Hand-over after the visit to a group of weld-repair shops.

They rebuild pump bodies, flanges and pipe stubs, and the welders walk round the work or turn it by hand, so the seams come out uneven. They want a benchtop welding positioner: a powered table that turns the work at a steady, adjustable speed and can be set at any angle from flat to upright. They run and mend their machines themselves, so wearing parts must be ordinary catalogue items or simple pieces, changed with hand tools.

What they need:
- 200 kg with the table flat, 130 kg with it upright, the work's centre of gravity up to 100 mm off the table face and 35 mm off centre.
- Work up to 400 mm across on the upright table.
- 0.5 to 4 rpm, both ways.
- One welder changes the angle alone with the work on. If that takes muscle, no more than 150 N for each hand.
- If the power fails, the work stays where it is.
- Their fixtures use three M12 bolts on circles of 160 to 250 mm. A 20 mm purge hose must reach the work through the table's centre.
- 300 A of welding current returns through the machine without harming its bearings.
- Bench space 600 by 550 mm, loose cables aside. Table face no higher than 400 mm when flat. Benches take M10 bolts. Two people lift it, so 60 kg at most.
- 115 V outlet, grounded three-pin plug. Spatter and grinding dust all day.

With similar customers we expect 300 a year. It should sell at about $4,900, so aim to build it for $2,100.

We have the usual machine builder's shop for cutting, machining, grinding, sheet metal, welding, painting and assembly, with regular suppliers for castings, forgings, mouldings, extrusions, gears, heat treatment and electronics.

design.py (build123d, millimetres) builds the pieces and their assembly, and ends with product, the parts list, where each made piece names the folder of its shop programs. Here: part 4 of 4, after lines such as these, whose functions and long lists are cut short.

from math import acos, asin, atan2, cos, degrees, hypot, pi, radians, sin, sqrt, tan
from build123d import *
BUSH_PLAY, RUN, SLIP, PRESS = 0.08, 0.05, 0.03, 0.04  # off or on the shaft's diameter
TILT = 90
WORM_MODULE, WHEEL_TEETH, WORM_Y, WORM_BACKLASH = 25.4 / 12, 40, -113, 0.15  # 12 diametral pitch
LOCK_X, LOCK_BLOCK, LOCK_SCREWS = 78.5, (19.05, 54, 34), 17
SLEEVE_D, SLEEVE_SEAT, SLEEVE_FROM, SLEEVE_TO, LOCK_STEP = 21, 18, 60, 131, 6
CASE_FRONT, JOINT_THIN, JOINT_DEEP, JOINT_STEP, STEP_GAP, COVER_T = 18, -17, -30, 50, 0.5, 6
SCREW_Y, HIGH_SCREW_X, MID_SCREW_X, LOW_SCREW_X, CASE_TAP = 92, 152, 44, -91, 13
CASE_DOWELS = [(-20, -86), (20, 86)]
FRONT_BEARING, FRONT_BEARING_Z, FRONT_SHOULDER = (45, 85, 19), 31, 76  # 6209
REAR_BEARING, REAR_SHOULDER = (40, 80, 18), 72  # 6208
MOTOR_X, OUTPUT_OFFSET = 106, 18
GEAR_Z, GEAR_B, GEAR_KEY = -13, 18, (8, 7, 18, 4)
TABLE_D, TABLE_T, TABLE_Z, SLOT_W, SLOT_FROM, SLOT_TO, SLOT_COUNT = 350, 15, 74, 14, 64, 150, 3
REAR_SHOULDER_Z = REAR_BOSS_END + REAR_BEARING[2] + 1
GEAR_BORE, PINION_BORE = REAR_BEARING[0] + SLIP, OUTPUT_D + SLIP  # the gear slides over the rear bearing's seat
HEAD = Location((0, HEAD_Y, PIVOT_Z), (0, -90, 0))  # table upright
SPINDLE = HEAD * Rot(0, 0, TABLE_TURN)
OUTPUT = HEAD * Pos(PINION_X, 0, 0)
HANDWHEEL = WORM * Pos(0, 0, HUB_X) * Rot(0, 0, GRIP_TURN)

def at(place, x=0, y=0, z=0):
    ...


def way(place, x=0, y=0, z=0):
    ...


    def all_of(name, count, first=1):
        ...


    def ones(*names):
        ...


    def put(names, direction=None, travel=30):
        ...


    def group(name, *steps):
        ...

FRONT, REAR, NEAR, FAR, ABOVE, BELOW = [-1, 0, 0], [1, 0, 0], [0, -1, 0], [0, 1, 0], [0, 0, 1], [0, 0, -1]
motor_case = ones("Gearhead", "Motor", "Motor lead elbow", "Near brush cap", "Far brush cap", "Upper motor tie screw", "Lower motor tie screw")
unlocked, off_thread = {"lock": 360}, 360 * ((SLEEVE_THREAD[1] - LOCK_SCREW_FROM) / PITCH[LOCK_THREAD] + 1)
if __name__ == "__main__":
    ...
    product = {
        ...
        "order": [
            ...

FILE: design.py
            group("far bearing", put("Bearing flange-2"), put("Pivot bush-2", FAR)), put("@far bearing", FAR), put(all_of("Flange screw", 3, 4), FAR),
            put(all_of("Stop pin", 2), NEAR), put(all_of("Stop pin washer", 2), FAR), put(all_of("Stop pin screw", 2), FAR),
            put(ones("Front tie rod", "Rear tie rod"), NEAR), put(["Tie rod washer-2", "Tie rod washer-4"], FAR, 80), put(["Tie rod screw-2", "Tie rod screw-4"], FAR, 80),
            group("head",
                  put("Gearbox body-1"), put("Grease nipple-1", FRONT), put(ones("Front bearing outer ring", "Front bearing inner ring"), FRONT),
                  group("bearing cap", put("Bearing cap-1"), put("Shaft seal-1", FRONT)), put("@bearing cap", FRONT), put(all_of("Bearing cap screw", 4), FRONT),
                  put("Spindle-1", FRONT, 150), put("Front spacer-1", REAR, 120),
                  {"put": ["Gear key-1"], "path": [way(SPINDLE, 6), [100, 0, 0]]},
                  # The pinion gets both bearings on the bench press. The gear's teeth run between them, so gear and pinion go in together, in mesh.
                  group("gears", put("Pinion-1"), put(ones("Pinion bearing outer ring", "Pinion bearing inner ring"), REAR),
                        put(["Pinion bearing outer ring-2", "Pinion bearing inner ring-2"], FRONT), put("Spindle gear-1", BELOW, 10)),
                  put("@gears", REAR, 100), put("Rear spacer-1", REAR, 80), put(all_of("Cover dowel", 2), REAR),
                  group("cover", put("Gearbox cover-1"), put(all_of("Adapter dowel", 2), REAR)), put("@cover", REAR, 80),
                  put(all_of("Cover washer", 6), REAR), put(all_of("Cover screw", 6), REAR),
                  put(ones("Rear bearing outer ring", "Rear bearing inner ring"), REAR, 50), put("Spindle locknut-1", REAR),
                  group("gearmotor", put([*motor_case, *ones("Gearhead shaft", "Armature")]), put("Adapter plate-1", FRONT, 50), put(all_of("Gearmotor screw", 4), REAR, 220),
                        put("Pinion key-1", way(OUTPUT, 1))),
                  put("@gearmotor", REAR, 60), put(all_of("Adapter washer", 4), REAR), put(all_of("Adapter screw", 4), REAR),
                  group("brush gear", put("Brush insulator-1"), put(ones("Brush holder", "Terminal block"), FRONT), put(all_of("Brush holder screw", 4), REAR)),
                  put("@brush gear", FRONT), put(all_of("Insulator washer", 2), FRONT), put(all_of("Insulator screw", 2), FRONT),
                  put("Brush lug-1", FRONT), put("Braid tag-2", FRONT), put("Braid tag-1", FRONT), put("Terminal washer-1", FRONT), put("Terminal screw-1", FRONT),
                  put("Cable saddle-1", FRONT), put(all_of("Saddle screw", 2), FRONT),
                  put(all_of("Brush spring", 2), FRONT, 50), put(all_of("Ground brush", 2), FRONT, 40),
                  put("Far trunnion-1", FAR), put("Stop arm-1", FAR, 40), put("Trunnion dowel-1", FAR), put(all_of("Trunnion screw", 4), FAR),
                  put("Near trunnion-1", NEAR), put("Worm wheel-1", NEAR, 70), put("Wheel dowel-1", NEAR, 50), put(all_of("Wheel screw", 4), NEAR, 50),
                  put("Table-1", FRONT), put(all_of("Table screw", 6), FRONT)),
            put("@head", NEAR, 330), put("Pivot thrust washer-1", NEAR, 40),
            group("near side", put("Near skid-1"), put("Near side plate-1", ABOVE), put("Worm guard-1", FAR), put("Data plate-1", NEAR), put(all_of("Data plate rivet", 2), NEAR),
                  group("near bearing", put("Bearing flange-1"), put("Pivot bush-1", NEAR)), put("@near bearing", NEAR), put(all_of("Flange screw", 3), NEAR)),
            put("@near side", NEAR, 60), put(["Tie rod washer-1", "Tie rod washer-3"], NEAR, 80), put(["Tie rod screw-1", "Tie rod screw-3"], NEAR, 80),
            put("Pivot thrust washer-2", NEAR), put("Pivot cap-1", NEAR), put("Pivot cap screw-1", NEAR, 50),
            group("worm", put("Worm shaft-1"), put("Worm thrust washer-1", FRONT, 40),
                  group("front block", put("Front worm block-1"), put("Worm bush-1", FRONT)), put("@front block", FRONT, 130),
                  put("Worm thrust bearing-1", FRONT), put("Worm nut-1", FRONT),
                  group("rear block", put("Rear worm block-1"), put("Worm bush-2", REAR)), put("@rear block", REAR, 90)),
            {"put": ["@worm"], "path": [[0, 0, -16], [320, 0, 0]]}, put(all_of("Block dowel", 2), NEAR),
            put(all_of("Block washer", 4), NEAR), put(all_of("Block screw", 4), NEAR),

            group("lock", put("Lock block-1"), put("Lock sleeve-1", REAR, 50), put("Lock spring-1", REAR, 50), put("Lock pin-1", REAR, 100),
                  put("Lock screw-1", REAR, 40), put("Ball knob-1", REAR), put("Lock shoe-1", BELOW, 40)),
            put("@lock", ABOVE, 120), put("Block dowel-3", NEAR), put(all_of("Block washer", 2, 5), NEAR), put(all_of("Block screw", 2, 5), NEAR),
            put("Handwheel key-1", way(HANDWHEEL, 1), 10), put(ones("Handwheel", "Grip stem", "Handwheel grip"), REAR), put("Handwheel washer-1", REAR), put("Handwheel screw-1", REAR),
            group("box", put("Box base-1"), put([*all_of("Clinch nut", 4), "Transformer nut-1"], NEAR, 10),
                  put([*all_of("Board standoff", 4), "Earth stud-1"], NEAR, 20), put(all_of("Cable gland", 2), REAR), put(all_of("Gland nut", 2), FRONT, 15),
                  *[put(copy, FAR) for copy in ("Earth washer-1", "Earth nut-1", *all_of("Earth ring terminal", 2), "Earth nut-2")]),
            put(all_of("Box spacer", 4), FAR), put("@box", FAR), put(all_of("Box mounting screw", 4), FAR, 40),
            put("Transformer-1", FAR, 90), put("Transformer washer-1", FAR, 50), put("Transformer screw-1", FAR, 90),
            put("Drive board-1", FAR, 90), put(all_of("Board screw", 4), FAR),
            group("panel", put("Box cover-1"), put(ones("Direction switch", "Mode switch"), NEAR, 40),
                  put(ones("Speed potentiometer", "Potentiometer shaft"), NEAR, 40),
                  put([*ones("Power switch", "Fuse holder", "Power lamp", "Pedal socket", "Stop button", "Speed dial"), "Earth stud-2"], FAR, 50),
                  put([*all_of("Panel nut", 2), "Potentiometer nut-1", *all_of("Power switch screw", 2)], FAR, 40),
                  put([*all_of("Panel nut", 2, 3), *ones("Pedal socket nut", "Stop button nut"), *all_of("Power switch nut", 2)], NEAR, 50),
                  *[put(copy, NEAR) for copy in ("Earth washer-2", "Earth nut-3", "Earth ring terminal-3", "Earth nut-4")],
                  put("Speed knob-1", FAR), put("Knob set screw-1", BELOW, 12)),
            put("@panel", FAR, 100), put(all_of("Box cover screw", 4), FAR, 15),
            put(ones("Motor connector", "Motor conduit", "Mains plug", "Ground lug"), ABOVE),
        ],
        "show": [
            {"move": {"rotation": 60}, "seconds": 1.5, "steady": True},
            {"move": unlocked, "seconds": 0.6},
            {"move": {"handwheel": TILT * WHEEL_TEETH}, "seconds": 3},
            {"move": {"lock": 0}, "seconds": 0.6},
            {"move": {"rotation": 240}, "seconds": 2.5, "steady": True},
        ],
        "tolerances": {  # both levels of the stepped joint are ground in one holding, so that both bear
            name: {"general": "ISO 2768-mK", "datums": [[0, -y, JOINT_DEEP], [bore / 2, 0, z], [*CASE_DOWELS[0], JOINT_DEEP + way_in]],
                   "features": [{"at": [MOTOR_X, -y, JOINT_THIN], "place": 0.008}, {"at": [0, -y, JOINT_DEEP], "place": 0.008},
                                {"at": [bore / 2, 0, z], "size": "H7", "ra": 1.6}]}
            for name, y, bore, z, way_in in (("Gearbox body", SCREW_Y + 4, FRONT_BEARING[1], FRONT_BEARING_Z + 5, 3),
                                             ("Gearbox cover", SCREW_Y + 4, REAR_BEARING[1], REAR_SHOULDER_Z - 5, -3))} | {
            "Spindle": {"features": [{"at": [0, REAR_BEARING[0] / 2, GEAR_Z + GEAR_B / 2], "size": "h6", "ra": 0.8}]},
            "Spindle gear": {"features": [{"at": [0, GEAR_BORE / 2, GEAR_B / 2], "size": "H7"}]},
            # the sleeve's press fit in its block holds the lock screw's thrust
            "Lock sleeve": {"features": [{"at": [0, (SLEEVE_SEAT + PRESS) / 2, LOCK_X], "size": "js6", "ra": 0.8}]}},
        "spec": {"grams": 50000,
                 "volts": 115, "watts": 120,
                 "loads": [{"on": "Table-1", "newtons": 1275, "way": BELOW, "at": at(HEAD, z=TABLE_Z + TABLE_T + 100)},
                           {"joint": "tilt", "newton_metres": 260}, {"joint": "handwheel", "newtons": 320}, {"joint": "lock", "newton_metres": 2}]},
    }
